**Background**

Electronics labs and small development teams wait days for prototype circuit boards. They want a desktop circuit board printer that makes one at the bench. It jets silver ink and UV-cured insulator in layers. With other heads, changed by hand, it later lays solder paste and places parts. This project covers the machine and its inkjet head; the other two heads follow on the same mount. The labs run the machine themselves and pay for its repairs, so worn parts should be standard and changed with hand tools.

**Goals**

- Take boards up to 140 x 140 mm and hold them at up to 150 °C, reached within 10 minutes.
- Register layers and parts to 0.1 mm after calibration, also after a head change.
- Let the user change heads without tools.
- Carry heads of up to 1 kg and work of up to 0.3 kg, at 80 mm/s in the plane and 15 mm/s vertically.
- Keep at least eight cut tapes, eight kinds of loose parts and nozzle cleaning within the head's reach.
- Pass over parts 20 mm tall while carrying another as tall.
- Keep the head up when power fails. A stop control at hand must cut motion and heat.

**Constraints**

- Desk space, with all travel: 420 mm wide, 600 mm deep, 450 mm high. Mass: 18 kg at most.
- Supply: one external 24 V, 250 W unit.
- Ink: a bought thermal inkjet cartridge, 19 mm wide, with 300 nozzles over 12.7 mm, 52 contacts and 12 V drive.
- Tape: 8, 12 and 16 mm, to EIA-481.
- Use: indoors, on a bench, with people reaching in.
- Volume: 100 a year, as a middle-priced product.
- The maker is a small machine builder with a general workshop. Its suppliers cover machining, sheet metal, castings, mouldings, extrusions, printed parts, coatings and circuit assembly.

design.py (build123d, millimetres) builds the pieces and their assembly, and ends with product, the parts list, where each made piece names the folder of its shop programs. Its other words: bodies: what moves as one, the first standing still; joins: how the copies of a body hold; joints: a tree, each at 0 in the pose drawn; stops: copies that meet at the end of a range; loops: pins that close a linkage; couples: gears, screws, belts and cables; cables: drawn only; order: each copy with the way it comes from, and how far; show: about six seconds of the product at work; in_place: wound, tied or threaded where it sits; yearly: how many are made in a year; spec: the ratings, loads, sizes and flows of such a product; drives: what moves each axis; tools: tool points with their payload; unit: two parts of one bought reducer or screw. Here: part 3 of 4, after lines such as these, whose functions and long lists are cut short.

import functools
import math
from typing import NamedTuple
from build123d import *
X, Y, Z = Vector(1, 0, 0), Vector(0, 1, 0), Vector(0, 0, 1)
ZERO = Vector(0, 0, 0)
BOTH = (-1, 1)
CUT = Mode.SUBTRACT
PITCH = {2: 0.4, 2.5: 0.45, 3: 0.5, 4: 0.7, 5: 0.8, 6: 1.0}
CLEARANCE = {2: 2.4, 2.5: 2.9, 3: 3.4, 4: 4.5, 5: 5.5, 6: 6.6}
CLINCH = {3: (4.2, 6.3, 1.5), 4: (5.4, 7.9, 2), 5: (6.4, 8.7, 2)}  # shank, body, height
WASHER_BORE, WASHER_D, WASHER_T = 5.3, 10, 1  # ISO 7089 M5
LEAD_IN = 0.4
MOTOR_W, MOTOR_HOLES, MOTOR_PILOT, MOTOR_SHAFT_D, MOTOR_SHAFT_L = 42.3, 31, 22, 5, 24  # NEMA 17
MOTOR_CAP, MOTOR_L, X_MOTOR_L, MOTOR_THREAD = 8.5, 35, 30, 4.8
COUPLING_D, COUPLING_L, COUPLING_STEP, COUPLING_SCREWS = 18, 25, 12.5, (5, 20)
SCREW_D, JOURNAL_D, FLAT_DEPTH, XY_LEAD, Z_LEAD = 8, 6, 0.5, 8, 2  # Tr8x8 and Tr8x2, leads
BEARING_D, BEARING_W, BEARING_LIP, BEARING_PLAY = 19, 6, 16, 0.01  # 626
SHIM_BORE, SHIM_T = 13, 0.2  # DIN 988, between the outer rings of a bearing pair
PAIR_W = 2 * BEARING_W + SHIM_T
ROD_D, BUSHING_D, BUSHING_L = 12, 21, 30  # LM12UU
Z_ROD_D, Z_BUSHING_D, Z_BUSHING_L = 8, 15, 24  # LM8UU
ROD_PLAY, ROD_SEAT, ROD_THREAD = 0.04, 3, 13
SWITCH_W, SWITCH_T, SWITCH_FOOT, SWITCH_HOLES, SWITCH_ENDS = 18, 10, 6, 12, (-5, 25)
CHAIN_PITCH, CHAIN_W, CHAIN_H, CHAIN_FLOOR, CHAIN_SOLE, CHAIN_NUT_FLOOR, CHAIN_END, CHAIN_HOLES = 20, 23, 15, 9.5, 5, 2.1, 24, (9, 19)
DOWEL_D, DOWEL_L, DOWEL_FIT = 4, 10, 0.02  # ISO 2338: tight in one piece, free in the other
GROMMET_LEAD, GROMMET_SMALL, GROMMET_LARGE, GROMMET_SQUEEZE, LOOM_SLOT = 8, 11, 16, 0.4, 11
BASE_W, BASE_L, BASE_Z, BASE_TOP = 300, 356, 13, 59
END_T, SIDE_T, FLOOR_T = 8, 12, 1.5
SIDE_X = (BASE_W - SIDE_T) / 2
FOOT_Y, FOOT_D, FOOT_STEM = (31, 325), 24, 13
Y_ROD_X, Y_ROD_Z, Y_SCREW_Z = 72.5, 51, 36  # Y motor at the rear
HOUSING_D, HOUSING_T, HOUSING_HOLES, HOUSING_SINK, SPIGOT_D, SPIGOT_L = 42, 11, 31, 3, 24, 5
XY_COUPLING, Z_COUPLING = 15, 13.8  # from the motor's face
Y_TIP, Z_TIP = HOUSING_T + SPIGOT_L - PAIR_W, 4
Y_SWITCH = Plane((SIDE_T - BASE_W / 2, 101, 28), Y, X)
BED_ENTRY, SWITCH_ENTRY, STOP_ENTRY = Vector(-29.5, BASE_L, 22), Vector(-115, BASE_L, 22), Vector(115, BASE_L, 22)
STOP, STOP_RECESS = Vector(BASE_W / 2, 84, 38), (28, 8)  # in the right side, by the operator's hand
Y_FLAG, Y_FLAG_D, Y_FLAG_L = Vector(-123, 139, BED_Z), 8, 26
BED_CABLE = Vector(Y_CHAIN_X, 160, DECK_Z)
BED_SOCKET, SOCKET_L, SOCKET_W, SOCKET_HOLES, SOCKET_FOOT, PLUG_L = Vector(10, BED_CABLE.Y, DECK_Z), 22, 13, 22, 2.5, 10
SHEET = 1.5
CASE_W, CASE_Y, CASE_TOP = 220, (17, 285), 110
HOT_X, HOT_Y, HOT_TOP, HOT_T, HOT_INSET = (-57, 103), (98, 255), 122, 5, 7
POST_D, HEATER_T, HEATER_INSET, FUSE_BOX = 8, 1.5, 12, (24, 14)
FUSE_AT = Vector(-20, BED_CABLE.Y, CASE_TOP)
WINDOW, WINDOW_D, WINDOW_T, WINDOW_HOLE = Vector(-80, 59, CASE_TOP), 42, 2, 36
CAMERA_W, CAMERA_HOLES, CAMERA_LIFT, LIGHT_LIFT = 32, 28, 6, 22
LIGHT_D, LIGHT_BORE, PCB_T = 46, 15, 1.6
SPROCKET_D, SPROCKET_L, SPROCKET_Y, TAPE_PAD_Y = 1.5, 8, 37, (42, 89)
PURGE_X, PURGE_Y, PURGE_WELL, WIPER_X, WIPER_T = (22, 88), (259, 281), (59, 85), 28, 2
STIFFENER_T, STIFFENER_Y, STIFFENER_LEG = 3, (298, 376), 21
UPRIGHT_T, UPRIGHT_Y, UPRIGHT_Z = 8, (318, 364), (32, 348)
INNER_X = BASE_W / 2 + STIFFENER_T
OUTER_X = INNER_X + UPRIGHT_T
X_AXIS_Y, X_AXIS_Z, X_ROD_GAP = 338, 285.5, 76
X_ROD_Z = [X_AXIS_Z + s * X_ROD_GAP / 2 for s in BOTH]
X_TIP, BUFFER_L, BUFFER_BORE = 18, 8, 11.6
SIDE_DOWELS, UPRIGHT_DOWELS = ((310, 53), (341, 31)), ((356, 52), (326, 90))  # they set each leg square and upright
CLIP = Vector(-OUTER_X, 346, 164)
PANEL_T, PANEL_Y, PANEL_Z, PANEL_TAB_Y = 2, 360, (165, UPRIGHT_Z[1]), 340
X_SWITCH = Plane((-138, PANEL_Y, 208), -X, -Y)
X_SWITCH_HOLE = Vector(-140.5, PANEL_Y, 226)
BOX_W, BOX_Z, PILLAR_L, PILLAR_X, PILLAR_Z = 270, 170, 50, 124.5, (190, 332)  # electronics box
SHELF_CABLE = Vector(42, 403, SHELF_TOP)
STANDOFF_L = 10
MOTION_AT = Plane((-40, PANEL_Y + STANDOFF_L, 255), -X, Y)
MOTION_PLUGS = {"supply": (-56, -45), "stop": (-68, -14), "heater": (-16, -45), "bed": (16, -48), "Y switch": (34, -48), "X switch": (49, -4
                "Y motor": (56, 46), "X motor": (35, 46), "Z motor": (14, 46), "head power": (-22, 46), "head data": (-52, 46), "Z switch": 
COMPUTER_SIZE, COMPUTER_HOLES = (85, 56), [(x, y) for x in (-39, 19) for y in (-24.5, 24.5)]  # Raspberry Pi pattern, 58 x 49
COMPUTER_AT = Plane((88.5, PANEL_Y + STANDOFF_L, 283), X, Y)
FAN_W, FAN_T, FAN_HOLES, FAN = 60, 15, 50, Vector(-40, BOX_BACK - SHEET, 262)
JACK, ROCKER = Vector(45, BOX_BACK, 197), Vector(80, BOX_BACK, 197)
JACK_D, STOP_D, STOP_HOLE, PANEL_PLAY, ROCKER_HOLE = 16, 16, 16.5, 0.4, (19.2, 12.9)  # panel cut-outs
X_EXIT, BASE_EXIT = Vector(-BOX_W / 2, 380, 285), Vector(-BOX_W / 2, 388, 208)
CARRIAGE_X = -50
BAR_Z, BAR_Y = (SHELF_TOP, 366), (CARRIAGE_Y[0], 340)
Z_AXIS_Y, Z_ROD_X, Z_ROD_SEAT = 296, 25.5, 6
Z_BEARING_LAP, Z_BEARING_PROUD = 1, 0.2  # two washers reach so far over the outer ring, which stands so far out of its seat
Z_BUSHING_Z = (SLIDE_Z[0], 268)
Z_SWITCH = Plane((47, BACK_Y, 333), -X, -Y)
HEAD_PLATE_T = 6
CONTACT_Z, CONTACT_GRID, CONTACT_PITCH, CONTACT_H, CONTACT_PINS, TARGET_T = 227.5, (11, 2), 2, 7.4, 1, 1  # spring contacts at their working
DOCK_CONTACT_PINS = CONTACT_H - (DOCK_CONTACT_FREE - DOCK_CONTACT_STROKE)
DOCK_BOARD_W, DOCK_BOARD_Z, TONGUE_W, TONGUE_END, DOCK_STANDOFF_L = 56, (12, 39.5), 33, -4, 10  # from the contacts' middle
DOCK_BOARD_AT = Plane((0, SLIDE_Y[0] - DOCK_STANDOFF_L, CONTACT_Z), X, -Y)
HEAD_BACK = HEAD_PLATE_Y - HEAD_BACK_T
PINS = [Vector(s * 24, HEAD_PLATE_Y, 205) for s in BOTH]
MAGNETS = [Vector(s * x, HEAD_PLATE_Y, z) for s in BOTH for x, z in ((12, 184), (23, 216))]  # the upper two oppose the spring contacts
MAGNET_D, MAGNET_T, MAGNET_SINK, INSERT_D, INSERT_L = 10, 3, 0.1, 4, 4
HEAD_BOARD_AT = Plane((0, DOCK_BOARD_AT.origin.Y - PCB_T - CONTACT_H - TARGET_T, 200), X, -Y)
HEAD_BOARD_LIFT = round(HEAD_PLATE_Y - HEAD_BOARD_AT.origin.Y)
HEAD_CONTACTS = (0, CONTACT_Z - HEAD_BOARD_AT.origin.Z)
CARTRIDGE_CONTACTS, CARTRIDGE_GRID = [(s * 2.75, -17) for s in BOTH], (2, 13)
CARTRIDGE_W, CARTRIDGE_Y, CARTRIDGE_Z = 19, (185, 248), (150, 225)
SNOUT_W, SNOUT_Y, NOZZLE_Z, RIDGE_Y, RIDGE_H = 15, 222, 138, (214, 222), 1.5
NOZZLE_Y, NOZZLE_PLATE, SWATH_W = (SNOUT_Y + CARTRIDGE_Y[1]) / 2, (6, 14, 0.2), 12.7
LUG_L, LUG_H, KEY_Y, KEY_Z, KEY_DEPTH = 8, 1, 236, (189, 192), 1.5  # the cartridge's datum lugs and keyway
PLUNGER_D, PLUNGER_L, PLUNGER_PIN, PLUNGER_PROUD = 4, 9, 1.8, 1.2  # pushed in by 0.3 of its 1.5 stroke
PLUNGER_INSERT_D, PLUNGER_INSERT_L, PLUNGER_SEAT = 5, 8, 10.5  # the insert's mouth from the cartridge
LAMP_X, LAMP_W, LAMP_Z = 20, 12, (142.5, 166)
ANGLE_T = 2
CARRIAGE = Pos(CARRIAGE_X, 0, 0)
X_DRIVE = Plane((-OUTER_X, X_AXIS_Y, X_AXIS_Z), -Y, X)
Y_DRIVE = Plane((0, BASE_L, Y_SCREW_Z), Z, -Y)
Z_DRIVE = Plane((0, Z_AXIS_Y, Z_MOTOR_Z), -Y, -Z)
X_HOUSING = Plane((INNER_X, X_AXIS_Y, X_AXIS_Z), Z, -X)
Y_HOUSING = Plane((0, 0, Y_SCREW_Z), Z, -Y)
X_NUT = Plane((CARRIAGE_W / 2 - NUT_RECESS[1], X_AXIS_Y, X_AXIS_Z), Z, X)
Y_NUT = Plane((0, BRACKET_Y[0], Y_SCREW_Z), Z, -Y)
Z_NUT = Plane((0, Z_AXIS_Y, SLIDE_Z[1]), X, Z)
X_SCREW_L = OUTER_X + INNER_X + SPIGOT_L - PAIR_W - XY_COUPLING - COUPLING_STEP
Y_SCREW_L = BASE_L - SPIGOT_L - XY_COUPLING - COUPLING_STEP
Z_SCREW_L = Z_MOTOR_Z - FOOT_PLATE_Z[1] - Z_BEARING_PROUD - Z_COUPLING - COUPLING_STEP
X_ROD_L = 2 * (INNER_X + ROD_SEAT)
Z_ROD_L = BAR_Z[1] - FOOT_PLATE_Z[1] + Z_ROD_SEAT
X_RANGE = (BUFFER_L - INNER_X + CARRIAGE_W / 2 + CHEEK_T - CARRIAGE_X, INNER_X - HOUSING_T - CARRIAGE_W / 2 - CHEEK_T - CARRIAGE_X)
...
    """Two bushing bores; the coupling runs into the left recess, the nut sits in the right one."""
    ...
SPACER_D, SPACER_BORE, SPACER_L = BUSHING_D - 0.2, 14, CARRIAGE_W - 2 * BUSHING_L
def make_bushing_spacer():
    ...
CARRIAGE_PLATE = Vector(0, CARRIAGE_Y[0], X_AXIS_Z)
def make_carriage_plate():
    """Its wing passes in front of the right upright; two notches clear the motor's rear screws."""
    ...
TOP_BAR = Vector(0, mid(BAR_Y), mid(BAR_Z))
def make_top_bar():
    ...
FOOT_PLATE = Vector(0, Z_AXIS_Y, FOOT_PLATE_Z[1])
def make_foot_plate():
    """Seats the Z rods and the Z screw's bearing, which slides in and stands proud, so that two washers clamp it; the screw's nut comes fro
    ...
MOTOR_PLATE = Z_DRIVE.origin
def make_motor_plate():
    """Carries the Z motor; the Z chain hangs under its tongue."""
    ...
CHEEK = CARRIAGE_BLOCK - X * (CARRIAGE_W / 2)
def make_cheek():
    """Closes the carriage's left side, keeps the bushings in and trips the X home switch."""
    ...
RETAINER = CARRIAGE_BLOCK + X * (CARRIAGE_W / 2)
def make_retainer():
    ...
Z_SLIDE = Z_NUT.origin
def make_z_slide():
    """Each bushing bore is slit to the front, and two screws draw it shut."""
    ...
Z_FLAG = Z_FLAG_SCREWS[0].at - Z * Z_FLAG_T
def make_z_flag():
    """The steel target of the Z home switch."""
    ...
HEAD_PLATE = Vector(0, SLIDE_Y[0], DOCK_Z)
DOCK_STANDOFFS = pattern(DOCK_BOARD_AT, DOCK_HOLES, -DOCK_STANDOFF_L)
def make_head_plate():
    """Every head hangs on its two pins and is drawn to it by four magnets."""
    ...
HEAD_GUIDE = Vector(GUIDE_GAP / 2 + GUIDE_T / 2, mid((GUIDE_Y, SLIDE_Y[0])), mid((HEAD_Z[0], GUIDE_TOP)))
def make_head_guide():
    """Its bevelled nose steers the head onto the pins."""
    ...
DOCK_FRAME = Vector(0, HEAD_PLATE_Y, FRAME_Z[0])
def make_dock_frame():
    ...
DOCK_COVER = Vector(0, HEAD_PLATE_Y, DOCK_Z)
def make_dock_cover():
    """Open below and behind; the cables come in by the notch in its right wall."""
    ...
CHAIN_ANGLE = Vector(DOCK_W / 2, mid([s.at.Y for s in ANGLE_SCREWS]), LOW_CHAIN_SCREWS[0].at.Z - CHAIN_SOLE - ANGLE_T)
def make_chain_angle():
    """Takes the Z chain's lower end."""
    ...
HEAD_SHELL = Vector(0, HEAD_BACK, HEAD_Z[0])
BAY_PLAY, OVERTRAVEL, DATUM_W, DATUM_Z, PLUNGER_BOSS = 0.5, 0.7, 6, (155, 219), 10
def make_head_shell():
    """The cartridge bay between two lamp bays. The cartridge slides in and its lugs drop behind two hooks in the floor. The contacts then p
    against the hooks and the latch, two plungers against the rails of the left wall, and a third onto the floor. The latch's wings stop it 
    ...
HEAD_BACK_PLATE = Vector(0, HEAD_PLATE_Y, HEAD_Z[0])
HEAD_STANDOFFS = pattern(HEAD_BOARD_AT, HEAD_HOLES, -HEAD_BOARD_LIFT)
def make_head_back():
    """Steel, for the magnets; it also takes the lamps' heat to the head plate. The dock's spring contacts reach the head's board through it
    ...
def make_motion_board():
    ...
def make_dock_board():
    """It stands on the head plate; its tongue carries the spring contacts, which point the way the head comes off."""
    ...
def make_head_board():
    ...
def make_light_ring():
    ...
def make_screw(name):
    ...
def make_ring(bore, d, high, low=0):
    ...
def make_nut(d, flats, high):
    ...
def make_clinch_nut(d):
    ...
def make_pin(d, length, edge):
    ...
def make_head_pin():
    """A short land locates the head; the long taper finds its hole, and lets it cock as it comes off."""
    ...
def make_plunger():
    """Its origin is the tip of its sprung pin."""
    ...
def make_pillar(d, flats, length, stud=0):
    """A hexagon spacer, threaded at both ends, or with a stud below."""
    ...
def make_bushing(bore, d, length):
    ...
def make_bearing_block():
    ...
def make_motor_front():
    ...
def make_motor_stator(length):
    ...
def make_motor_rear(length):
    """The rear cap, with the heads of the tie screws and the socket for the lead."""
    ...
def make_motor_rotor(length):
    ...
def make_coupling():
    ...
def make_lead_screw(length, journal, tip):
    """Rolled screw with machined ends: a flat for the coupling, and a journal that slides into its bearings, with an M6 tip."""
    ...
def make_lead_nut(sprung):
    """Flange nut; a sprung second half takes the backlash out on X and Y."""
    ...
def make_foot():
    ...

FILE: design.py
def make_home_switch():
    with BuildPart() as switch:
        slab(ZERO, about(SWITCH_W), SWITCH_ENDS, (0, SWITCH_FOOT))
        slab(ZERO, about(SWITCH_W), (4, SWITCH_ENDS[1]), (SWITCH_FOOT, SWITCH_T))
        for at in pair(SWITCH_HOLES):
            barrel(3.2, (0, SWITCH_FOOT), at, CUT)
    return switch.part


def make_grommet(hole, sheet=0):
    """A sleeve that is squeezed into a plate; for a sheet it has a second lip, which is pushed through."""
    r = (hole if sheet else hole + GROMMET_SQUEEZE) / 2
    far = [(r - 1, -sheet - 2), (r, -sheet - 2), (r + 0.7, -sheet), (r, -sheet)] if sheet else [(r - 1, -END_T), (r, -END_T)]
    with BuildPart() as grommet:
        turned([*far, (r, 0), (r + 1.2, 0), (r + 1.2, 1.2), (r - 1, 1.2)])
    return grommet.part


TIE_W, TIE_BORE = 2.5, 7
TIES = [Plane(BED_ENTRY + Y * 1.4, Z, Y), Plane(BED_ENTRY - Y * (END_T + 0.2), Z, -Y), Plane(BED_CABLE + Z * 1.4, X, Z)]


def make_cable_tie():
    """Beside a grommet, it keeps the pull of the Y chain's leads off the plugs."""
    with BuildPart() as tie:
        barrel(TIE_BORE + 2, (0, TIE_W))
        slab(ZERO, (TIE_BORE / 2, TIE_BORE / 2 + 4), about(4), (0, TIE_W))
        barrel(TIE_BORE, (0, TIE_W), mode=CUT)
    return tie.part


LOOM = Vector(4 - OUTER_X, UPRIGHT_Y[1] + 6.6, CLIP.Z)


def make_cable_clip():
    with BuildPart() as clip:
        with BuildSketch(plan(CLIP, CLIP.Z)):
            span((CLIP.X - 1.5, CLIP.X), (CLIP.Y - 5, LOOM.Y - 2))
            with Locations((LOOM.X, LOOM.Y)):
                Circle(6.5)
                Circle(5.3, mode=CUT)
        extrude(amount=3.5, both=True)
        drill(clearance(CLIP_SCREWS), CLIP)
    return clip.part


LINK_OUTER, LINK_INNER, LINK_WEB = (9.7, CHAIN_W / 2), (7.7, 9.5), CHAIN_H / 2 + 0.2


def chain_cheeks(x, reach, outer):
    """The two side plates round a pivot at x, as far as reach: the outer ones have the eyes, the inner ones the pins."""
    for s in BOTH:
        zs = [s * z for z in (LINK_OUTER if outer else LINK_INNER)]
        barrel(CHAIN_H, zs, (x, 0))
        slab(ZERO, (x, reach), about(CHAIN_H), zs)
        slab(ZERO, (x + math.copysign(LINK_WEB, reach - x), reach), about(CHAIN_H), (s * LINK_INNER[0], s * LINK_OUTER[1]))
        barrel(5.2, zs, (x, 0), CUT) if outer else barrel(5, (zs[1], s * (LINK_OUTER[1] - 0.4)), (x, 0))


def make_chain_link():
    with BuildPart() as link:
        chain_cheeks(0, CHAIN_PITCH - LINK_WEB, True)
        chain_cheeks(CHAIN_PITCH, LINK_WEB, False)
        for s in BOTH:
            bar = (s * (CHAIN_H / 2 - 2), s * CHAIN_H / 2)
            slab(ZERO, about(8, CHAIN_PITCH / 2), bar, about(2 * LINK_INNER[0] - 0.4))
            slab(ZERO, (LINK_WEB, CHAIN_PITCH - LINK_WEB), bar, about(2 * LINK_INNER[0]))
    return link.part


def make_chain_bracket(chain, way, for_nuts):
    """Its sole is countersunk, or has pockets for two M3 nuts."""
    holes, top = bracket_holes(way, chain.floor), CHAIN_SOLE - chain.floor
    with BuildPart() as bracket:
        chain_cheeks(0, way * CHAIN_END, way > 0)
        slab(ZERO, (way * 5, way * CHAIN_END), (-chain.floor, top), about(2 * LINK_INNER[0] - 0.4))
        slab(ZERO, (way * LINK_WEB, way * CHAIN_END), (-CHAIN_H / 2, top), about(2 * LINK_INNER[0]))
        sunk = screws("ISO10642 M3x10", [at + Y * CHAIN_SOLE for at in holes], -Y, CHAIN_SOLE)
        drill([opening(at, Y, CLEARANCE[3], CHAIN_SOLE) for at in holes] if for_nuts else clearance(sunk))
        if for_nuts:
            with BuildSketch(*chain.nut_seats(way)):
                RegularPolygon(5.6 / 2, 6, major_radius=False)
            extrude(amount=CHAIN_SOLE - CHAIN_NUT_FLOOR, mode=CUT)
    return bracket.part


PLUG_NOSE = 8


def plug_nose(play, mode):
    """Square, with one corner cut off as its key."""
    half, middle = (SOCKET_W - 3) / 2 + play, SOCKET_W / 2
    with BuildSketch(side(ZERO, SOCKET_L / 2)) as section:
        Polygon((-half, middle - half), (half, middle - half), (half, middle + half - 3), (half - 3, middle + half), (-half, middle + half), align=None)
    extrude(section.sketch, amount=-PLUG_NOSE, mode=mode)


def make_bed_socket():
    with BuildPart() as socket:
        slab(ZERO, about(SOCKET_L), about(SOCKET_W), (0, SOCKET_W))
        slab(ZERO, about(8), about(SOCKET_HOLES + 8), (0, SOCKET_FOOT))
        plug_nose(0, CUT)
        drill(clearance(SOCKET_SCREWS), BED_SOCKET)
    return socket.part


def make_heater_plug():
    """It passes the hole in the bed housing; the mat's leads are long enough to mate it with plate and housing lifted."""
    with BuildPart() as plug:
        slab(ZERO, (SOCKET_L / 2, SOCKET_L / 2 + PLUG_L), about(SOCKET_W - 1), about(SOCKET_W - 1, SOCKET_W / 2))
        plug_nose(0, Mode.ADD)
    return plug.part


def make_heater():
    """Silicone mat; the thermistor and the thermal fuse sit in the lump where the leads leave."""
    with BuildPart() as mat:
        slab(HOT_PLATE, inset(HOT_X, HEATER_INSET), inset(HOT_Y, HEATER_INSET), (HOT_PLATE.Z - HEATER_T, HOT_PLATE.Z))
        slab(HOT_PLATE, about(FUSE_BOX[0], FUSE_AT.X), about(FUSE_BOX[1], FUSE_AT.Y), (CASE_TOP, HOT_PLATE.Z - HEATER_T))
    return mat.part


def make_insulation():
    with BuildPart() as mat:
        with BuildSketch(plan(HOT_PLATE, CASE_TOP)):
            span(inset(HOT_X, HEATER_INSET), inset(HOT_Y, HEATER_INSET))
            span(about(FUSE_BOX[0] + 1, FUSE_AT.X), about(FUSE_BOX[1] + 1, FUSE_AT.Y), mode=CUT)
        extrude(amount=HOT_PLATE.Z - HEATER_T - CASE_TOP)
    return mat.part


def make_camera():
    with BuildPart() as camera:
        slab(ZERO, about(CAMERA_W), about(CAMERA_W), (0, PCB_T))
        slab(ZERO, about(16), about(16), (PCB_T, 8))
        barrel(14, (8, LIGHT_LIFT - 1))
        barrel(9, (LIGHT_LIFT - 2.5, LIGHT_LIFT), mode=CUT)
        for at in square(CAMERA_HOLES):
            barrel(2.2, (0, PCB_T), at, CUT)
    return camera.part


COMPUTER_HEADER, COMPUTER_USB_C = Vector(-10, 24.5, PCB_T + 8.5), Vector(-31.3, -29, PCB_T + 1.6)


def make_computer():
    edge = COMPUTER_SIZE[0] / 2 + 2
    with BuildPart() as computer:
        with BuildSketch():
            RectangleRounded(*COMPUTER_SIZE, 3)
            with Locations(*COMPUTER_HOLES):
                Circle(2.75 / 2, mode=CUT)
        extrude(amount=PCB_T)
        for y, wide, long, high in ((17.5, 16, 21, 13.5), (-1, 13.5, 17.5, 16), (-19, 13.5, 17.5, 16)):  # network and USB sockets
            slab(ZERO, (edge - long, edge), about(wide, y), (PCB_T, PCB_T + high))
            slab(ZERO, (edge - 10, edge), about(wide - 2, y), (PCB_T + 1.5, PCB_T + high - 1.5), CUT)
        slab(ZERO, about(51, COMPUTER_HEADER.X), about(5, COMPUTER_HEADER.Y), (PCB_T, COMPUTER_HEADER.Z))
        slab(ZERO, about(9, COMPUTER_USB_C.X), (COMPUTER_USB_C.Y, COMPUTER_USB_C.Y + 7.4), about(3.2, COMPUTER_USB_C.Z))
        slab(ZERO, about(15, -13), about(15, 4), (PCB_T, PCB_T + 8))
    return computer.part


def make_fan():
    with BuildPart() as fan:
        with BuildSketch():
            RectangleRounded(FAN_W, FAN_W, 4)
            Circle(FAN_W / 2 - 1.5, mode=CUT)
            with Locations(*square(FAN_HOLES)):
                Circle(CLEARANCE[4] / 2, mode=CUT)
            Circle(12.5)
        extrude(amount=FAN_T)
        with Locations((0, 0, FAN_T / 2)), PolarLocations(FAN_W / 2 - 10, 7):
            Box(18, 12, 1, rotation=(40, 0, 0))
    return fan.part


def make_power_jack():
    with BuildPart() as jack:
        turned([(0, -20), (JACK_D / 2, -20), (JACK_D / 2, 0), (10, 0), (10, 2), (5, 2), (5, -8), (0, -8)])
    return jack.part


def make_stop_button():
    with BuildPart() as button:
        turned([(0, -28), (STOP_D / 2, -28), (STOP_D / 2, 0), (10, 0), (10, 5), (6, 5), (6, 11), (12, 11), (12, 17), (8, 20), (0, 21)])
    return button.part


def make_rocker():
    with BuildPart() as rocker:
        slab(ZERO, about(19), about(12.7), (-11, 0))
        slab(ZERO, about(7.8), about(4.8), (-17.1, -11))
        slab(ZERO, about(21), about(15), (0, 2))
        with BuildSketch(Plane.XZ):
            Polygon((-8.3, 2), (8.3, 2), (8.3, 5.1), (-8.3, 3.1), align=None)
        extrude(amount=5, both=True)
        with BuildSketch(Plane.XZ):  # its two sprung barbs
            Polygon((-10.1, -SHEET), (-9.5, -8), (9.5, -8), (10.1, -SHEET), align=None)
        extrude(amount=3, both=True)
    return rocker.part


CARTRIDGE = Vector(0, NOZZLE_Y, NOZZLE_Z)


def make_cartridge():
    """Thermal inkjet cartridge: nozzle plate under the snout, a datum lug on each side of it, contacts behind, a keyway at that end, the latch's ridge on top."""
    rear, (low, high) = CARTRIDGE_Y[1], CARTRIDGE_Z
    with BuildPart() as cartridge:
        with BuildSketch(side(CARTRIDGE, 0)) as outline:
            span(CARTRIDGE_Y, CARTRIDGE_Z)
            fillet(outline.vertices().group_by(Axis.X)[0], 5)
            Polygon((RIDGE_Y[0], high), (RIDGE_Y[1], high), (RIDGE_Y[0] + 2, high + RIDGE_H), (RIDGE_Y[0], high + RIDGE_H), align=None)
            Polygon((SNOUT_Y, low), (SNOUT_Y, low - LUG_H), (SNOUT_Y + LUG_L / 2, low - LUG_H), (SNOUT_Y + LUG_L, low), align=None)
            Polygon((rear, high), (rear - 4, high), (rear, high - 2), align=None, mode=CUT)
        extrude(amount=CARTRIDGE_W / 2, both=True)
        chamfer(cartridge.edges().filter_by(Axis.Z).group_by(Axis.Y)[-1], 1)
        slab(CARTRIDGE, about(SNOUT_W), (SNOUT_Y, rear), (NOZZLE_Z + NOZZLE_PLATE[2], low))
        slab(ZERO, about(NOZZLE_PLATE[0]), about(NOZZLE_PLATE[1]), (0, NOZZLE_PLATE[2]))
        slab(CARTRIDGE, (-CARTRIDGE_W / 2, KEY_DEPTH - CARTRIDGE_W / 2), (KEY_Y, rear), (KEY_Z[0] - LUG_H - BAY_PLAY, KEY_Z[1] + BAY_PLAY), CUT)
        for s in BOTH:
            for y in range(4, 16, 4):
                slab(CARTRIDGE, about(1, s * CARTRIDGE_W / 2), about(1.5, CARTRIDGE_Y[0] + y), (CARTRIDGE_Z[1] - 16, CARTRIDGE_Z[1] - 5), CUT)  # finger grip
    return cartridge.part


def make_lamp():
    """LEDs in a reflector under a finned block; its origin is the middle of the rear face."""
    long, high = HEAD_BACK - SNOUT_Y, LAMP_Z[1] - LAMP_Z[0]
    with BuildPart() as lamp:
        slab(ZERO, about(LAMP_W), (-long, 0), about(high))
        with BuildSketch(Plane.XZ.offset(long - 2)):
            Polygon((-5, -high / 2), (5, -high / 2), (2, 5 - high / 2), (-2, 5 - high / 2), align=None)
        extrude(amount=-26, dir=-Y, mode=CUT)
        for y in range(14, int(long), 5):
            slab(ZERO, about(LAMP_W), about(2.5, -y), (0, high / 2), CUT)
        drill([Bore("seat", Z * z, -Y, 3, 7) for z in about(11)])
    return lamp.part


def make_contact_block(grid, high, pins=0):
    """Flat targets, or sprung pins that stand out of the block, pushed in to their working height: the cartridge's by half their 1.4 mm stroke."""
    with BuildPart() as block:
        slab(ZERO, *(about(count * CONTACT_PITCH + 0.5) for count in grid), (0, high - pins))
        if pins:
            with Locations(*((x, y, high - pins / 2) for x, y in contact_grid(*grid))):
                Cylinder(0.5, pins)
    return block.part


def upright_on(at, way):
    return Plane(at, z_dir=way).location


def fitted(group, frame=Location()):
    return [frame * upright_on(s.at, -s.along) * make_screw(s.name) for s in group]


def washers(group):
    washer = make_ring(WASHER_BORE, WASHER_D, WASHER_T)
    return [upright_on(s.at, s.along) * washer for s in group]


def behind(group, thick, part):
    """Nuts on the far side of a sheet that lies beyond what the screws clamp."""
    return [upright_on(s.at + s.along * (s.grip + thick), s.along) * part for s in group]


X_PLACE, Y_PLACE, Z_PLACE = X_DRIVE.location, Y_DRIVE.location, CARRIAGE * Z_DRIVE.location
MOTORS = [Y_PLACE * Rot(0, 0, -90), Z_PLACE]
COUPLINGS = [X_PLACE * Pos(0, 0, XY_COUPLING), Y_PLACE * Pos(0, 0, XY_COUPLING), Z_PLACE * Pos(0, 0, Z_COUPLING)]
SET_SCREWS = [Screw("ISO4026 M4x5", Vector(d / 2 - FLAT_DEPTH + 5, 0, z), -X, 0) for d, z in zip((MOTOR_SHAFT_D, SCREW_D), COUPLING_SCREWS)]
BEARINGS = [*(plane.location * Pos(0, 0, z - SPIGOT_L) for plane in (X_HOUSING, Y_HOUSING) for z in (0, BEARING_W + SHIM_T)), CARRIAGE * Pos(FOOT_PLATE + Z * (Z_BEARING_PROUD - BEARING_W))]
FEET = [Vector(s * SIDE_X, y, 0) for s in BOTH for y in FOOT_Y]

JOURNAL_ENDS = (X_SCREW_L + PAIR_W, Y_SCREW_L + PAIR_W, Z_SCREW_L + BEARING_W)
DOWELS = [upright_on((s * x, y, z), X * (s * way)) for x, way, spots in ((INNER_X, -1, SIDE_DOWELS), (BASE_W / 2, 1, UPRIGHT_DOWELS)) for s in BOTH for y, z in spots]

if __name__ == "__main__":
    motor_front, motor_stator, motor_rear, motor_rotor = make_motor_front(), make_motor_stator(MOTOR_L), make_motor_rear(MOTOR_L), make_motor_rotor(MOTOR_L)
    coupling, housing, switch, sprung_nut = make_coupling(), make_bearing_housing(), make_home_switch(), make_lead_nut(True)
    inner_ring, outer_ring = make_ring(JOURNAL_D, 10.2, BEARING_W), make_ring(10.6, BEARING_D, BEARING_W)
    small_grommet, large_grommet = make_grommet(GROMMET_SMALL), make_grommet(GROMMET_LARGE, SHEET)
    beam, x_rod, y_rod, z_rod, block, rail, post, foot = make_beam(), make_x_rod(), make_y_rod(), make_z_rod(), make_bearing_block(), make_rail(), make_post(), make_foot()
    x_bushing, z_bushing = make_bushing(ROD_D, BUSHING_D, BUSHING_L), make_bushing(Z_ROD_D, Z_BUSHING_D, Z_BUSHING_L)
    spacer, guide, lamp, link, small_nut, tie = make_bushing_spacer(), make_head_guide(), make_lamp(), make_chain_link(), make_nut(3, 5.5, 2.4), make_cable_tie()
    assembly = Compound(children=[
        Pos(FRONT_PLATE) * make_front_plate(),  # Front plate-1
        Pos(REAR_PLATE) * make_rear_plate(),  # Rear plate-1
        Pos(side_origin(-1)) * make_left_side(),  # Left side-1
        Pos(side_origin(1)) * make_right_side(),  # Right side-1
        *[Pos(s * BEAM.X, BEAM.Y, BEAM.Z) * beam for s in BOTH],  # Beam
        *[upright_on((s * Y_ROD_X, END_T - ROD_SEAT, Y_ROD_Z), Y) * y_rod for s in BOTH],  # Y rod
        Pos(FLOOR) * make_floor(),  # Floor-1
        *fitted(FLOOR_SCREWS),  # Floor screw
        *[Pos(at) * foot for at in FEET],  # Foot
        *[upright_on(at + Z * (BASE_Z - FLOOR_T), -Z) * make_nut(6, 10, 5.2) for at in FEET],  # Foot nut
        *fitted(CORNER_SCREWS),  # Corner screw
        *fitted(BEAM_SCREWS),  # Beam screw
        *washers(BEAM_SCREWS),  # Beam washer
        *fitted(Y_ROD_SCREWS),  # Y rod screw
        *[upright_on(at, way) * small_grommet for at, way in ((BED_ENTRY, Y), (SWITCH_ENTRY, Y), (STOP_ENTRY, Y), (BED_CABLE, Z))],  # Small grommet
        *[plane.location * tie for plane in TIES],  # Cable tie
        Y_CHAIN.places[0] * make_chain_bracket(Y_CHAIN, -1, True),  # Y chain start-1
        *[place * link for place in Y_CHAIN.places[1:-1]],  # Y chain link
        Y_CHAIN.places[-1] * make_chain_bracket(Y_CHAIN, 1, True),  # Y chain end-1
        *[place * small_nut for way in BOTH for place in Y_CHAIN.nuts(way)],  # Y chain nut
        *fitted(FLOOR_CHAIN_SCREWS),  # Floor chain screw
        *fitted(BED_CHAIN_SCREWS),  # Bed chain screw

        X_PLACE * motor_front,  # Short motor front cap-1
        X_PLACE * make_motor_stator(X_MOTOR_L),  # Short motor stator-1
        X_PLACE * make_motor_rear(X_MOTOR_L),  # Short motor rear cap-1
        X_PLACE * make_motor_rotor(X_MOTOR_L),  # Short motor rotor-1
        *[place * motor_front for place in MOTORS],  # Motor front cap
        *[place * motor_stator for place in MOTORS],  # Motor stator
        *[place * motor_rear for place in MOTORS],  # Motor rear cap
        *[place * motor_rotor for place in (Y_PLACE, Z_PLACE)],  # Motor rotor
        *[place * coupling for place in COUPLINGS],  # Coupling
        *[screw for place in COUPLINGS for screw in fitted(SET_SCREWS, place)],  # Set screw
        COUPLINGS[0] * Pos(0, 0, COUPLING_STEP) * make_lead_screw(X_SCREW_L, PAIR_W, X_TIP),  # X lead screw-1
        COUPLINGS[1] * Pos(0, 0, COUPLING_STEP) * make_lead_screw(Y_SCREW_L, PAIR_W, Y_TIP),  # Y lead screw-1
        COUPLINGS[2] * Pos(0, 0, COUPLING_STEP) * make_lead_screw(Z_SCREW_L, BEARING_W, Z_TIP),  # Z lead screw-1
        CARRIAGE * X_NUT.location * sprung_nut,  # X nut-1
        Y_NUT.location * sprung_nut,  # Y nut-1
        CARRIAGE * Z_NUT.location * make_lead_nut(False),  # Z nut-1
        *[plane.location * housing for plane in (X_HOUSING, Y_HOUSING)],  # Bearing housing
        *[place * inner_ring for place in BEARINGS],  # Bearing inner ring
        *[place * outer_ring for place in BEARINGS],  # Bearing outer ring
        *[plane.location * Pos(0, 0, BEARING_W - SPIGOT_L) * make_ring(SHIM_BORE, BEARING_D, SHIM_T) for plane in (X_HOUSING, Y_HOUSING)],  # Bearing shim
        *[place * Pos(0, 0, COUPLING_STEP + length) * make_nut(6, 10, 3) for place, length in zip(COUPLINGS, JOURNAL_ENDS)],  # Bearing nut
        *[place * switch for place in (X_SWITCH.location, Y_SWITCH.location, CARRIAGE * Z_SWITCH.location)],  # Home switch
        *fitted(X_MOTOR_SCREWS),  # X motor screw
        *fitted(Y_MOTOR_SCREWS),  # Y motor screw
        *fitted(Z_MOTOR_SCREWS, CARRIAGE),  # Z motor screw
        *fitted(X_HOUSING_SCREWS),  # X housing screw
        *fitted(Y_HOUSING_SCREWS),  # Y housing screw
        *fitted(X_NUT_SCREWS, CARRIAGE),  # X nut screw
        *fitted(Y_NUT_SCREWS),  # Y nut screw
        *fitted(Z_NUT_SCREWS, CARRIAGE),  # Z nut screw
        *fitted(X_SWITCH_SCREWS),  # X switch screw
        *fitted(Y_SWITCH_SCREWS),  # Y switch screw
        *fitted(Z_SWITCH_SCREWS, CARRIAGE),  # Z switch screw

        *[Pos(at) * block for at in BLOCKS],  # Bearing block
        Pos(NUT_BRACKET) * make_nut_bracket(),  # Nut bracket-1
        Pos(BED_PLATE) * make_bed_plate(),  # Bed plate-1
        Pos(Y_FLAG - Z * Y_FLAG_L) * make_y_flag(),  # Y flag-1
        *[plane.location * rail for plane in RAILS],  # Rail
        *[Pos(at) * post for at in POSTS],  # Post
        Pos(BED_HOUSING) * make_bed_housing(),  # Bed housing-1
        *behind(TRAY_SCREWS + TAPE_SCREWS + PURGE_SCREWS, SHEET, make_clinch_nut(3)),  # Tray nut
        Pos(HOT_PLATE) * make_hot_plate(),  # Hot plate-1
        Pos(HOT_PLATE) * make_heater(),  # Heater-1
        Pos(HOT_PLATE) * make_insulation(),  # Insulation-1
        Pos(BED_SOCKET) * make_bed_socket(),  # Bed socket-1
        Pos(BED_SOCKET) * make_heater_plug(),  # Heater plug-1
        *fitted(SOCKET_SCREWS),  # Socket screw
        *[Pos(at) * make_pillar(2, 3.5, CAMERA_LIFT, 3) for at in pattern(CAMERA_AT, square(CAMERA_HOLES), -CAMERA_LIFT)],  # Camera pillar
        CAMERA_AT.location * make_camera(),  # Camera-1
        *[Pos(at) * make_pillar(2, 3.5, LIGHT_LIFT, 5) for at in pattern(CAMERA_AT, square(CAMERA_HOLES), PCB_T)],  # Light pillar
        LIGHT_AT.location * make_light_ring(),  # Light ring-1
        Pos(WINDOW) * make_window(),  # Window-1
        Pos(PART_TRAY) * make_part_tray(),  # Part tray-1
        Pos(TAPE_TRAY) * make_tape_tray(),  # Tape tray-1
        *[Pos(at.X, at.Y, CASE_TOP) * make_pin(SPROCKET_D, SPROCKET_L, 0.25) for at in SPROCKETS],  # Sprocket pin
        *tape_pads(8),  # Narrow tape pad
        *tape_pads(12),  # Middle tape pad
        *tape_pads(16),  # Wide tape pad
        Pos(cover_origin(0)) * make_tape_cover(0),  # Tape cover A-1
        Pos(cover_origin(1)) * make_tape_cover(1),  # Tape cover B-1
        Pos(cover_origin(2)) * make_tape_cover(2),  # Tape cover C-1
        Pos(cover_origin(3)) * make_tape_cover(3),  # Tape cover D-1
        Pos(PURGE_STATION) * make_purge_station(),  # Purge station-1
        Pos(WIPER_X, mid(PURGE_Y), WIPER_FLOOR) * make_wiper(),  # Wiper-1
        Pos(mid(PURGE_WELL), mid(PURGE_Y), PURGE_FLOOR) * make_purge_pad(),  # Purge pad-1
        *fitted(BLOCK_SCREWS),  # Block screw
        *fitted(BRACKET_SCREWS),  # Bracket screw
        *fitted(Y_FLAG_SCREWS),  # Y flag screw
        *fitted(RAIL_SCREWS),  # Rail screw
        *fitted(CASE_SCREWS),  # Case screw
        *fitted(POST_SCREWS),  # Post screw
        *fitted(HOT_SCREWS),  # Hot plate screw
        *fitted(LIGHT_SCREWS),  # Light screw
        *fitted(TRAY_SCREWS + TAPE_SCREWS),  # Tray screw
        *fitted(PURGE_SCREWS),  # Purge screw

        Pos(stiffener_origin(-1)) * make_left_stiffener(),  # Left stiffener-1
        Pos(stiffener_origin(1)) * make_right_stiffener(),  # Right stiffener-1
        *behind(UPRIGHT_SCREWS, STIFFENER_T, make_clinch_nut(5)),  # Stiffener nut
        *[place * make_pin(DOWEL_D, DOWEL_L, LEAD_IN) for place in DOWELS],  # Gantry dowel
        Pos(upright_origin(-1)) * make_left_upright(),  # Left upright-1
        Pos(upright_origin(1)) * make_right_upright(),  # Right upright-1
        *[upright_on((-X_ROD_L / 2, X_AXIS_Y, z), X) * x_rod for z in X_ROD_Z],  # X rod
        *[upright_on((-INNER_X, X_AXIS_Y, z), X) * make_ring(BUFFER_BORE, 20, BUFFER_L) for z in X_ROD_Z],  # Buffer
        Pos(CLIP) * make_cable_clip(),  # Cable clip-1
        Pos(BACK_PANEL) * make_back_panel(),  # Back panel-1
        *behind(PANEL_SCREWS, PANEL_T, make_clinch_nut(4)),  # Panel nut
        *behind(X_SWITCH_SCREWS, PANEL_T, make_clinch_nut(3)),  # Switch nut
        upright_on(X_SWITCH_HOLE, -Y) * make_grommet(GROMMET_LEAD, PANEL_T),  # Lead grommet-1
        *[upright_on(at, Y) * make_pin(3, 8, 0.2) for at in STUDS],  # Shelf stud
        *[upright_on(at + Y * (PANEL_T + SHEET), Y) * small_nut for at in STUDS],  # Shelf nut
        *[upright_on(at, Y) * make_ring(3, CLINCH[3][0], STANDOFF_L) for at in MOTION_STANDOFFS],  # Motion standoff
        *[upright_on(at, Y) * make_ring(2.5, CLINCH[3][0], STANDOFF_L) for at in COMPUTER_STANDOFFS],  # Computer standoff
        *[upright_on(at, Y) * make_pillar(4, 7, PILLAR_L) for at in PILLARS],  # Cover pillar
        MOTION_AT.location * make_motion_board(),  # Motion board-1
        COMPUTER_AT.location * make_computer(),  # Computer-1
        Pos(CHAIN_SHELF) * make_chain_shelf(),  # Chain shelf-1
        Pos(BOX_COVER) * make_box_cover(),  # Box cover-1
        *[upright_on(at, way) * large_grommet for at, way in ((SHELF_CABLE, Z), (X_EXIT, -X), (BASE_EXIT, -X))],  # Large grommet
        Plane(FAN, X, -Y).location * make_fan(),  # Fan-1
        *behind(FAN_SCREWS, 0, make_nut(4, 7, 3.2)),  # Fan nut
        upright_on(JACK, Y) * make_power_jack(),  # Power jack-1
        upright_on(JACK - Y * SHEET, -Y) * make_nut(JACK_D, 19, 3.5),  # Jack nut-1
        Plane(ROCKER, X, Y).location * make_rocker(),  # Power switch-1
        upright_on(STOP, X) * make_stop_button(),  # Stop button-1
        upright_on(STOP - X * (SIDE_T - STOP_RECESS[1]), -X) * make_nut(STOP_D, 19, 3.5),  # Button nut-1
        CARRIAGE * X_CHAIN.places[0] * make_chain_bracket(X_CHAIN, -1, False),  # X chain start-1
        *[CARRIAGE * place * link for place in X_CHAIN.places[1:-1]],  # X chain link
        CARRIAGE * X_CHAIN.places[-1] * make_chain_bracket(X_CHAIN, 1, True),  # X chain end-1
        *[place * small_nut for place in X_CHAIN.nuts(1)],  # X chain nut
        *fitted(STIFFENER_SCREWS),  # Stiffener screw
        *fitted(GANTRY_SCREWS),  # Gantry screw
        *fitted(UPRIGHT_SCREWS),  # Upright screw
        *washers(STIFFENER_SCREWS),  # Stiffener washer
        *washers(GANTRY_SCREWS),  # Gantry washer
        *washers(UPRIGHT_SCREWS),  # Upright washer
        *fitted(X_ROD_SCREWS),  # X rod screw
        *fitted(PANEL_SCREWS),  # Panel screw
        *fitted(TAB_SCREWS),  # Tab screw
        *fitted(PLUG_SCREWS),  # Blanking screw
        *fitted(CLIP_SCREWS),  # Clip screw
        *fitted(PILLAR_SCREWS),  # Pillar screw
        *fitted(COVER_SCREWS),  # Cover screw
        *fitted(MOTION_SCREWS),  # Motion board screw
        *fitted(COMPUTER_SCREWS),  # Computer screw
        *fitted(FAN_SCREWS),  # Fan screw
        *fitted(SHELF_CHAIN_SCREWS),  # Shelf chain screw

        CARRIAGE * Pos(CARRIAGE_BLOCK) * make_carriage_block(),  # Carriage block-1
        *[CARRIAGE * upright_on((s * SPACER_L / 2, X_AXIS_Y, z), X * s) * x_bushing for s in BOTH for z in X_ROD_Z],  # X bushing
        *[CARRIAGE * upright_on((-SPACER_L / 2, X_AXIS_Y, z), X) * spacer for z in X_ROD_Z],  # Bushing spacer
        CARRIAGE * Pos(CARRIAGE_PLATE) * make_carriage_plate(),  # Carriage plate-1
        CARRIAGE * Pos(TOP_BAR) * make_top_bar(),  # Top bar-1
        CARRIAGE * Pos(FOOT_PLATE) * make_foot_plate(),  # Foot plate-1
        CARRIAGE * Pos(MOTOR_PLATE) * make_motor_plate(),  # Motor plate-1
        CARRIAGE * Pos(CHEEK) * make_cheek(),  # Cheek-1
        CARRIAGE * Pos(RETAINER) * make_retainer(),  # Retainer-1
        *[CARRIAGE * Pos(s * Z_ROD_X, Z_AXIS_Y, BAR_Z[1] - Z_ROD_L) * z_rod for s in BOTH],  # Z rod
        CARRIAGE * Z_CHAIN.places[0] * make_chain_bracket(Z_CHAIN, -1, True),  # Z chain start-1
        *[place * small_nut for place in Z_CHAIN.nuts(-1)],  # Z chain nut
        *[CARRIAGE * place * link for place in Z_CHAIN.places[1:-1]],  # Z chain link
        CARRIAGE * Z_CHAIN.places[-1] * make_chain_bracket(Z_CHAIN, 1, False),  # Z chain end-1
        *fitted(CARRIAGE_SCREWS, CARRIAGE),  # Carriage screw
        *fitted(BAR_SCREWS, CARRIAGE),  # Bar screw
        *fitted(FOOT_PLATE_SCREWS, CARRIAGE),  # Foot plate screw
        *fitted(Z_BEARING_SCREWS, CARRIAGE),  # Z bearing screw
        *[CARRIAGE * washer for washer in washers(Z_BEARING_SCREWS)],  # Z bearing washer
        *fitted(CHEEK_SCREWS, CARRIAGE),  # Cheek screw
        *fitted(RETAINER_SCREWS, CARRIAGE),  # Retainer screw
        *fitted(Z_STOP_SCREWS, CARRIAGE),  # Z stop screw
        *fitted(Z_ROD_FOOT_SCREWS, CARRIAGE),  # Z rod foot screw
        *fitted(Z_ROD_TOP_SCREWS, CARRIAGE),  # Z rod top screw
        *fitted(MOTOR_PLATE_SCREWS, CARRIAGE),  # Motor plate screw
        *fitted(BAR_CHAIN_SCREWS, CARRIAGE),  # Bar chain screw
        *fitted(TOP_CHAIN_SCREWS, CARRIAGE),  # Top chain screw

        CARRIAGE * Pos(Z_SLIDE) * make_z_slide(),  # Z slide-1
        *[CARRIAGE * Pos(s * Z_ROD_X, Z_AXIS_Y, z) * z_bushing for z in Z_BUSHING_Z for s in BOTH],  # Z bushing
        CARRIAGE * Pos(Z_FLAG) * make_z_flag(),  # Z flag-1
        CARRIAGE * Pos(HEAD_PLATE) * make_head_plate(),  # Head plate-1
        *[CARRIAGE * Pos(s * HEAD_GUIDE.X, HEAD_GUIDE.Y, HEAD_GUIDE.Z) * guide for s in BOTH],  # Head guide
        *[CARRIAGE * upright_on(at + Y * HEAD_PLATE_T, -Y) * make_head_pin() for at in PINS],  # Head pin
        *[CARRIAGE * upright_on(at + Y * MAGNET_SINK, Y) * make_pin(MAGNET_D, MAGNET_T, 0.2) for at in MAGNETS],  # Magnet
        CARRIAGE * Pos(DOCK_FRAME) * make_dock_frame(),  # Dock frame-1
        *[CARRIAGE * upright_on(at, -Y) * make_ring(3, CLINCH[3][0], DOCK_STANDOFF_L) for at in DOCK_STANDOFFS],  # Dock standoff
        CARRIAGE * DOCK_BOARD_AT.location * make_dock_board(),  # Dock board-1
        CARRIAGE * DOCK_BOARD_AT.location * Pos(0, 0, PCB_T) * make_contact_block(CONTACT_GRID, CONTACT_H, DOCK_CONTACT_PINS),  # Dock contacts-1
        CARRIAGE * Pos(DOCK_COVER) * make_dock_cover(),  # Dock cover-1
        CARRIAGE * Pos(CHAIN_ANGLE) * make_chain_angle(),  # Chain angle-1
        *[CARRIAGE * nut for nut in behind(LOW_CHAIN_SCREWS, ANGLE_T, make_clinch_nut(3))],  # Angle nut
        *fitted(CLAMP_SCREWS, CARRIAGE),  # Clamp screw
        *fitted(Z_FLAG_SCREWS, CARRIAGE),  # Z flag screw
        *fitted(HEAD_PLATE_SCREWS, CARRIAGE),  # Head plate screw
        *fitted(FRAME_SCREWS, CARRIAGE),  # Frame screw
        *fitted(DOCK_SCREWS, CARRIAGE),  # Dock screw
        *fitted(ANGLE_SCREWS, CARRIAGE),  # Angle screw
        *fitted(LOW_CHAIN_SCREWS, CARRIAGE),  # Low chain screw
        *fitted(DOCK_BOARD_SCREWS, CARRIAGE),  # Dock board screw

        *fitted(GUIDE_SCREWS, CARRIAGE),  # Guide screw

        CARRIAGE * Pos(HEAD_SHELL) * make_head_shell(),  # Head shell-1
        CARRIAGE * Pos(HEAD_BACK_PLATE) * make_head_back(),  # Head back-1
        *[CARRIAGE * upright_on(s.at + s.along * s.grip, Y) * make_ring(3, INSERT_D, 0, -INSERT_L) for s in SHELL_SCREWS],  # Insert
        *[CARRIAGE * upright_on(at, -Y) * make_ring(3, CLINCH[3][0], HEAD_BOARD_LIFT) for at in HEAD_STANDOFFS],  # Head standoff
        CARRIAGE * HEAD_BOARD_AT.location * make_head_board(),  # Head board-1
        CARRIAGE * HEAD_BOARD_AT.location * Pos(*HEAD_CONTACTS, -TARGET_T) * make_contact_block(CONTACT_GRID, TARGET_T),  # Head contacts-1
        *[CARRIAGE * HEAD_BOARD_AT.location * Pos(*at, PCB_T) * make_contact_block(CARTRIDGE_GRID, CONTACT_H, CONTACT_PINS) for at in CARTRIDGE_CONTACTS],  # Cartridge contacts
        *[CARRIAGE * plane.location * make_plunger() for plane in PLUNGERS],  # Plunger
        *[CARRIAGE * plane.offset(PLUNGER_SEAT).location * make_ring(PLUNGER_D, PLUNGER_INSERT_D, 0, -PLUNGER_INSERT_L) for plane in PLUNGERS],  # Plunger insert
        *[CARRIAGE * Pos(s * LAMP_X, HEAD_BACK, mid(LAMP_Z)) * lamp for s in BOTH],  # UV lamp
        CARRIAGE * Pos(CARTRIDGE) * make_cartridge(),  # Cartridge-1
        *fitted(SHELL_SCREWS, CARRIAGE),  # Shell screw
        *fitted(LAMP_SCREWS, CARRIAGE),  # Lamp screw
        *fitted(HEAD_BOARD_SCREWS, CARRIAGE),  # Head board screw
    ])


# ---------------------------------------------------------------- the product
FRAME_FASTENERS = {
    "Corner screw": CORNER_SCREWS, "Floor screw": FLOOR_SCREWS, "Beam screw": BEAM_SCREWS, "Y rod screw": Y_ROD_SCREWS, "X motor screw": X_MOTOR_SCREWS, "Y motor screw": Y_MOTOR_SCREWS,
    "X housing screw": X_HOUSING_SCREWS, "Y housing screw": Y_HOUSING_SCREWS, "X switch screw": X_SWITCH_SCREWS, "Y switch screw": Y_SWITCH_SCREWS,
    "Stiffener screw": STIFFENER_SCREWS, "Gantry screw": GANTRY_SCREWS, "Upright screw": UPRIGHT_SCREWS, "X rod screw": X_ROD_SCREWS, "Panel screw": PANEL_SCREWS,
    "Tab screw": TAB_SCREWS, "Blanking screw": PLUG_SCREWS, "Clip screw": CLIP_SCREWS, "Pillar screw": PILLAR_SCREWS, "Cover screw": COVER_SCREWS,
    "Motion board screw": MOTION_SCREWS, "Computer screw": COMPUTER_SCREWS, "Fan screw": FAN_SCREWS, "Shelf chain screw": SHELF_CHAIN_SCREWS,
    "Floor chain screw": FLOOR_CHAIN_SCREWS}
BED_FASTENERS = {
    "Y nut screw": Y_NUT_SCREWS, "Block screw": BLOCK_SCREWS, "Bracket screw": BRACKET_SCREWS, "Y flag screw": Y_FLAG_SCREWS, "Rail screw": RAIL_SCREWS, "Case screw": CASE_SCREWS,
    "Post screw": POST_SCREWS, "Hot plate screw": HOT_SCREWS, "Light screw": LIGHT_SCREWS, "Tray screw": TRAY_SCREWS + TAPE_SCREWS, "Purge screw": PURGE_SCREWS,
    "Bed chain screw": BED_CHAIN_SCREWS, "Socket screw": SOCKET_SCREWS}
CARRIAGE_FASTENERS = {
    "X nut screw": X_NUT_SCREWS, "Z motor screw": Z_MOTOR_SCREWS, "Z switch screw": Z_SWITCH_SCREWS, "Carriage screw": CARRIAGE_SCREWS, "Bar screw": BAR_SCREWS,
    "Foot plate screw": FOOT_PLATE_SCREWS, "Cheek screw": CHEEK_SCREWS, "Retainer screw": RETAINER_SCREWS, "Z stop screw": Z_STOP_SCREWS, "Z rod foot screw": Z_ROD_FOOT_SCREWS,
    "Z rod top screw": Z_ROD_TOP_SCREWS, "Motor plate screw": MOTOR_PLATE_SCREWS, "Bar chain screw": BAR_CHAIN_SCREWS, "Top chain screw": TOP_CHAIN_SCREWS, "Z bearing screw": Z_BEARING_SCREWS}
HEAD_FASTENERS = {
    "Z nut screw": Z_NUT_SCREWS, "Clamp screw": CLAMP_SCREWS, "Z flag screw": Z_FLAG_SCREWS, "Head plate screw": HEAD_PLATE_SCREWS, "Frame screw": FRAME_SCREWS, "Dock screw": DOCK_SCREWS,
    "Angle screw": ANGLE_SCREWS, "Low chain screw": LOW_CHAIN_SCREWS, "Dock board screw": DOCK_BOARD_SCREWS, "Guide screw": GUIDE_SCREWS, "Shell screw": SHELL_SCREWS,
    "Lamp screw": LAMP_SCREWS, "Head board screw": HEAD_BOARD_SCREWS}
FASTENERS = FRAME_FASTENERS | BED_FASTENERS | CARRIAGE_FASTENERS | HEAD_FASTENERS
BLACKENED = ("Y rod screw", "Carriage screw", "Bar screw", "Z stop screw", "Z bearing screw", "Clamp screw", "Guide screw", "Gantry screw", "Stiffener screw", "Case screw", "Pillar screw")
ALUMINIUM, STEEL, SHAFT = "aluminium 6061-T6", "steel DC01", "hardened shaft steel"
ANODISED, POWDER, GREY = "black anodised", "black powder paint", "#b4bcc6 anodised"


def made(material, finish, *names):
    return {name: {"folder": name.lower().replace(" ", "_"), "material": material, "finish": finish} for name in names}


def bought(name, material, finish, grams, *threads):
    return {"bought": name, "material": material, "finish": finish, "grams": grams, **({"threads": list(threads)} if threads else {})}


def thread(d, start, way, length, male=False, pitch=None):
    return {"male": male, "d": d, "pitch": pitch or PITCH[d], "from": Vector(start), "to": Vector(start) + way * length}


def pillar(d, length, grams, stud=0):
    low = thread(d, ZERO, -Z, stud, True) if stud else thread(d, ZERO, Z, 10)
    return bought(f"hexagon spacer M{d} x {length}, {'male and female' if stud else 'female'}", "brass", "nickel", grams, low, thread(d, Z * length, -Z, min(10, length - 1)))


def copies(name, *numbers):
    """Names of copies: the first so many, or from one number to another."""
    return [f"{name}-{k}" for k in range(numbers[0] if len(numbers) > 1 else 1, numbers[-1] + 1)]


def one(*names):
    return [f"{name}-1" for name in names]


def all_of(fasteners):
    return [copy for name, group in fasteners.items() for copy in copies(name, len(group))]


def put(names, way=None, travel=40):
    return {"put": names.split(", ") if isinstance(names, str) else names, **({"from": way, "travel": travel} if way else {})}


def driven(name, pick=lambda s: True, washer=None):
    """Steps that drive the screws of a set, one step for each way that they point."""
    ways, steps = {}, []
    for k, s in enumerate(FASTENERS[name], 1):
        if pick(s):
            ways.setdefault(tuple(round(-v, 3) + 0 for v in s.along), []).append(k)
    for way, numbers in ways.items():
        steps += [put([f"{part}-{k}" for k in numbers], way, FASTENERS[name][0].length + 2) for part in (washer, name) if part]
    return steps


def group(name, way, travel, *steps):
    return [{"group": name, "steps": list(steps)}, put([f"@{name}"], way, travel)]


def motor(axis):
    name, k = {"x": ("Short motor", 1), "y": ("Motor", 1), "z": ("Motor", 2)}[axis]
    return [f"{name} {part}-{k}" for part in ("front cap", "stator", "rear cap", "rotor")]


def motor_pieces(name, length, amps, torque, front_finish, stator_grams, rotor_grams):
    unit = f"NEMA 17 stepper motor 42 x {length}, shaft 5 x {MOTOR_SHAFT_L}, {amps} A, {torque} N m"
    return {f"{name} front cap": bought(unit, "aluminium", front_finish, 32, *(thread(3, at, -Z, MOTOR_THREAD) for at in square(MOTOR_HOLES))),
            f"{name} stator": bought(unit, "steel", "black paint", stator_grams),
            f"{name} rear cap": bought(unit, "aluminium", "aluminium", 33),
            f"{name} rotor": bought(unit, "steel", "steel", rotor_grams)}


def drive(axis, torque, lead, efficiency, speed):
    """Thrust from the motor's holding torque, of which 62% is left at speed."""
    peak = 2 * math.pi * torque * efficiency / (lead / 1000)
    return {"joint": axis, "by": motor(axis)[1::2], "rated": int(0.62 * peak), "peak": int(peak), "speed": speed}


def bearing(k):
    return [f"Bearing inner ring-{k}", f"Bearing outer ring-{k}"]


def chain_copies(chain):
    return [f"{chain.axis} chain start-1", *copies(f"{chain.axis} chain link", len(chain.headings)), f"{chain.axis} chain end-1"]


def chain_pieces(chain):
    unit = f"drag chain 10 x 15, R{chain.radius}, with back-bend stops, {len(chain.headings)} links with end brackets"
    return {f"{chain.axis} chain {part}": bought(unit, "PA6", "black plastic", 3) for part in ("start", "link", "end")}


def chain_hinges(chain):
    hinges = zip([chain.on, *chain.bodies], chain.bodies, chain.places[1:], bends(chain.headings))
    return [{"name": body, "type": "hinge", "on": on, "moves": body, "at": (chain.frame * place).position, "axis": chain.plane.z_dir, "range": [end - bend for end in chain.link_range], "limp": True}
            for on, body, place, bend in hinges]


def clipped(chain, way):
    """Each link's cheeks are sprung open over the pins of the one before; then the chain goes in whole."""
    first, *rest = chain_copies(chain)
    return group(f"{chain.axis} chain", way, 40, put([first]), *({"put": [copy], "in_place": "opened"} for copy in rest))


def tour(*legs):
    """Steps of the show. Each leg is its seconds and where the axes go; the chains roll with their axes, and two hinges of each are left to follow."""
    here, steps = {"x": 0, "y": 0, "z": 0}, []
    for seconds, to in legs:
        count = max(math.ceil(abs(end - here[axis]) / 13) for axis, end in to.items())
        for n in range(1, count + 1):
            move = {axis: here[axis] + (end - here[axis]) * n / count for axis, end in to.items()}
            for chain, headings, free in ((X_CHAIN, x_headings, (0, 4)), (Y_CHAIN, y_headings, (0, 4)), (Z_CHAIN, z_headings, (6, 9))):
                if chain.axis.lower() in to:
                    angles = zip(chain.bodies, bends(headings(move[chain.axis.lower()])), bends(chain.headings))
                    move |= {body: round(now - drawn, 3) for k, (body, now, drawn) in enumerate(angles) if k not in free}
            steps.append({"move": move, "seconds": seconds / count, "steady": True})
        here |= to
    return steps


def joined(how, names, to):
    return [[name, to, how] for name in names]


def at_rear(s):
    return s.along.Y < 0


def at_front(s):
    return s.along.Y > 0


def at_left(s):
    return s.at.X < 0


def at_right(s):
    return s.at.X > 0


MOTOR_TORQUE, X_MOTOR_TORQUE = 0.32, 0.22  # N m holding
X_SET, Y_SET = (f"lead screw Tr8x8 x {length + PAIR_W + tip:g} with anti-backlash nut" for length, tip in ((X_SCREW_L, X_TIP), (Y_SCREW_L, Y_TIP)))
Z_SET = f"lead screw Tr8x2 x {Z_SCREW_L + BEARING_W + Z_TIP:g} with flange nut"
JACK_UNIT, STOP_UNIT = "panel socket, 4-pin power DIN, 24 V 15 A", "latching stop button 16 mm, normally closed, 24 V 3 A"
BED_CONNECTOR = "keyed and latched connector, 4 ways, 9 A, with flanged socket"
TAPE_PADS = [*copies("Narrow tape pad", 6), *copies("Middle tape pad", 2), "Wide tape pad-1"]
NOZZLE = CARTRIDGE + X * CARRIAGE_X
X_HOME, SWATH, LOOK, WELL = X_RANGE[0] + 2, (10, 150), WINDOW - NOZZLE, Vector(mid(PURGE_WELL), mid(PURGE_Y), 0) - NOZZLE
PRINT_Y, PRINT_Z = 60, -13

# Supply: an external 24 V 250 W unit (10.4 A) feeds the power jack; the machine takes 9.5 A at most.
#   24 V logic rail: jack > power switch > 10 A fuse > 5 V converter (0.7 A), and through a 1 A fuse the fan, light ring, home switches and stop circuit (0.2 A)
#   Stop circuit: stop lead > stop button > coil of relay K1, which a start pulse from the computer pulls in and its own contact holds. The button drops it, and it stays out
#     when the button is released. The controller reads the relay, ends the job, and homes the axes after the next start.
#   24 V drive rail: one pole of K1 > 4 A fuse > stepper drivers (1.4 A from the rail; X 1.2 A, Y 1.5 A, Z 0.75 A in the coils), and through a 2 A fuse the head (0.9 A)
#   24 V heater rail: the other pole > 8 A fuse > two heater cores of 1 mm2 > bed socket > mat (6.3 A) and its 172 C thermal fuse > Q1. The controller holds 150 C at most.
#   5 V rail: converter on the motion board, 3 A > computer, camera, microcontroller A1, and the 3.3 V regulator for the drivers' logic
#   X, Y, Z motors: drivers A3, A2, A4 > X motor, Y motor, Z motor leads.
#   X, Y, Z home switches: three inputs > switch leads. Thermistor: analogue input > thermistor lead > bed socket. Light ring: Q3 > light lead. Camera: the computer's USB-C > camera lead. Fan: fan lead.
#   Cartridge and UV lamps: head power and head data leads > dock board > spring contacts > head board (12 V, 0.5 A for the nozzles) > lamp leads.
#   One spring contact is 0.5 mm short, so it closes last and opens first: only while it is closed does the dock board pass 24 V, and do A5 and A6 run.
#   A5, A6, Q4 and Q5 serve the motors, pump and valve inside the paste and placing heads, which are not fitted.
# A lead's cores are drawn as one; its plugs, and its ties at the chains' brackets, are not drawn
def cable(d, finish, *stretches):
    """A lead through the corners that each body carries, bent at three diameters' radius."""
    corners = [(body, Vector(p)) for body, points in stretches for p in points]
    ways = [(b[1] - a[1]).normalized() for a, b in zip(corners, corners[1:])]
    through = [[*corners[0], ways[0]]]
    for (body, p), before, after in zip(corners[1:], ways, ways[1:]):
        reach = 3.05 * d * math.tan(math.radians(before.get_angle(after)) / 2)
        through += [[body, p - before * reach, before], [body, p + after * reach, after]] if reach > 0.5 else [[body, p, after]]
    return {"d": d, "finish": finish, "through": [*through, [*corners[-1], ways[-1]]]}


def alongside(path, offset):
    """The corners of a lead that runs beside the middle of a bundle."""
    path = [Vector(p) for p in path]
    ways = [(b - a).normalized() for a, b in zip(path, path[1:])]
    points = [path[0] + Vector(offset)]
    for p, before, after in zip(path[1:], ways, [*ways[1:], ways[-1]]):
        points.append(points[-1] + before * ((p - points[-1]).dot(before + after) / before.dot(before + after)))
    return points


def plug(name, across=0, lane=None):
    """From a socket of the motion board out to the lane where the leads run."""
    x, y = MOTION_PLUGS[name]
    at = MOTION_AT.from_local_coords((x + across, y, PCB_T + POWER_PLUG_H * (name in ("supply", "heater"))))
    return [at, Vector(at.X, lane or LANE, at.Z)]


def on_carriage(plane, spots, height=0):
    return [p + X * CARRIAGE_X for p in pattern(plane, spots, height)]


def switch_lead(plane):
    return plane.from_local_coords((0, SWITCH_ENDS[0], SWITCH_FOOT / 2))


def round_about(k, count, r):
    """Place k of so many leads that lie round the middle of a bundle."""
    return r * math.cos(2 * math.pi * k / count), r * math.sin(2 * math.pi * k / count)


def down_the_upright(place=None):
    """The loom from the box, behind the left upright, to the rear plate: seven leads round the Y motor's."""
    offset = (0, 0, 0) if place is None else (0, *round_about(place, 7, 3.1))
    return alongside([BASE_EXIT + X * 15, BASE_EXIT - X * 16, LOOM + Z * 8, LOOM - Z * 8, LOOM + (-0.8, -2, -26), (LOOM.X - 0.8, LOOM.Y - 2, 30), (-135, LOOM.Y + 1, 28)], offset)


def along_chain(chain, across):
    """A lead's corners at the pivots of a chain, each on the link that begins there."""
    points = pattern(chain.plane, [(p.X, p.Y) for p in chain.pivots], across)
    return [(body, [p + chain.frame.position]) for body, p in zip([*chain.bodies, chain.to], points)]


def to_the_bed(d, finish, start, place, end):
    """Through the rear plate, side by side round the Y chain, and up through the bed plate; all five are made for chains, and bend at 7.5 diameters or more."""
    a, b = [(-2.4, 0), (0, -2.4), (0, 0), (0, 2.4), (2.4, 0)][place]
    links = along_chain(Y_CHAIN, (place - 2) * 2.7)
    first, last, entry, rise = links[0][1][0], links[-1][1][0], BED_ENTRY + (a, 0, b), BED_CABLE + (a, b, 0)
    return cable(d, finish, ("frame", [*start, *down_the_upright(place + 1), entry + Y * 16, *(tie.offset(TIE_W / 2).origin + (a, 0, b) for tie in TIES[:2]), entry - Y * 20, last + Y * (CHAIN_END + 10)]), *links[::-1],
                 ("bed", [first + Y * CHAIN_END, (rise.X, rise.Y, first.Z), rise + Z * 14, *end]))
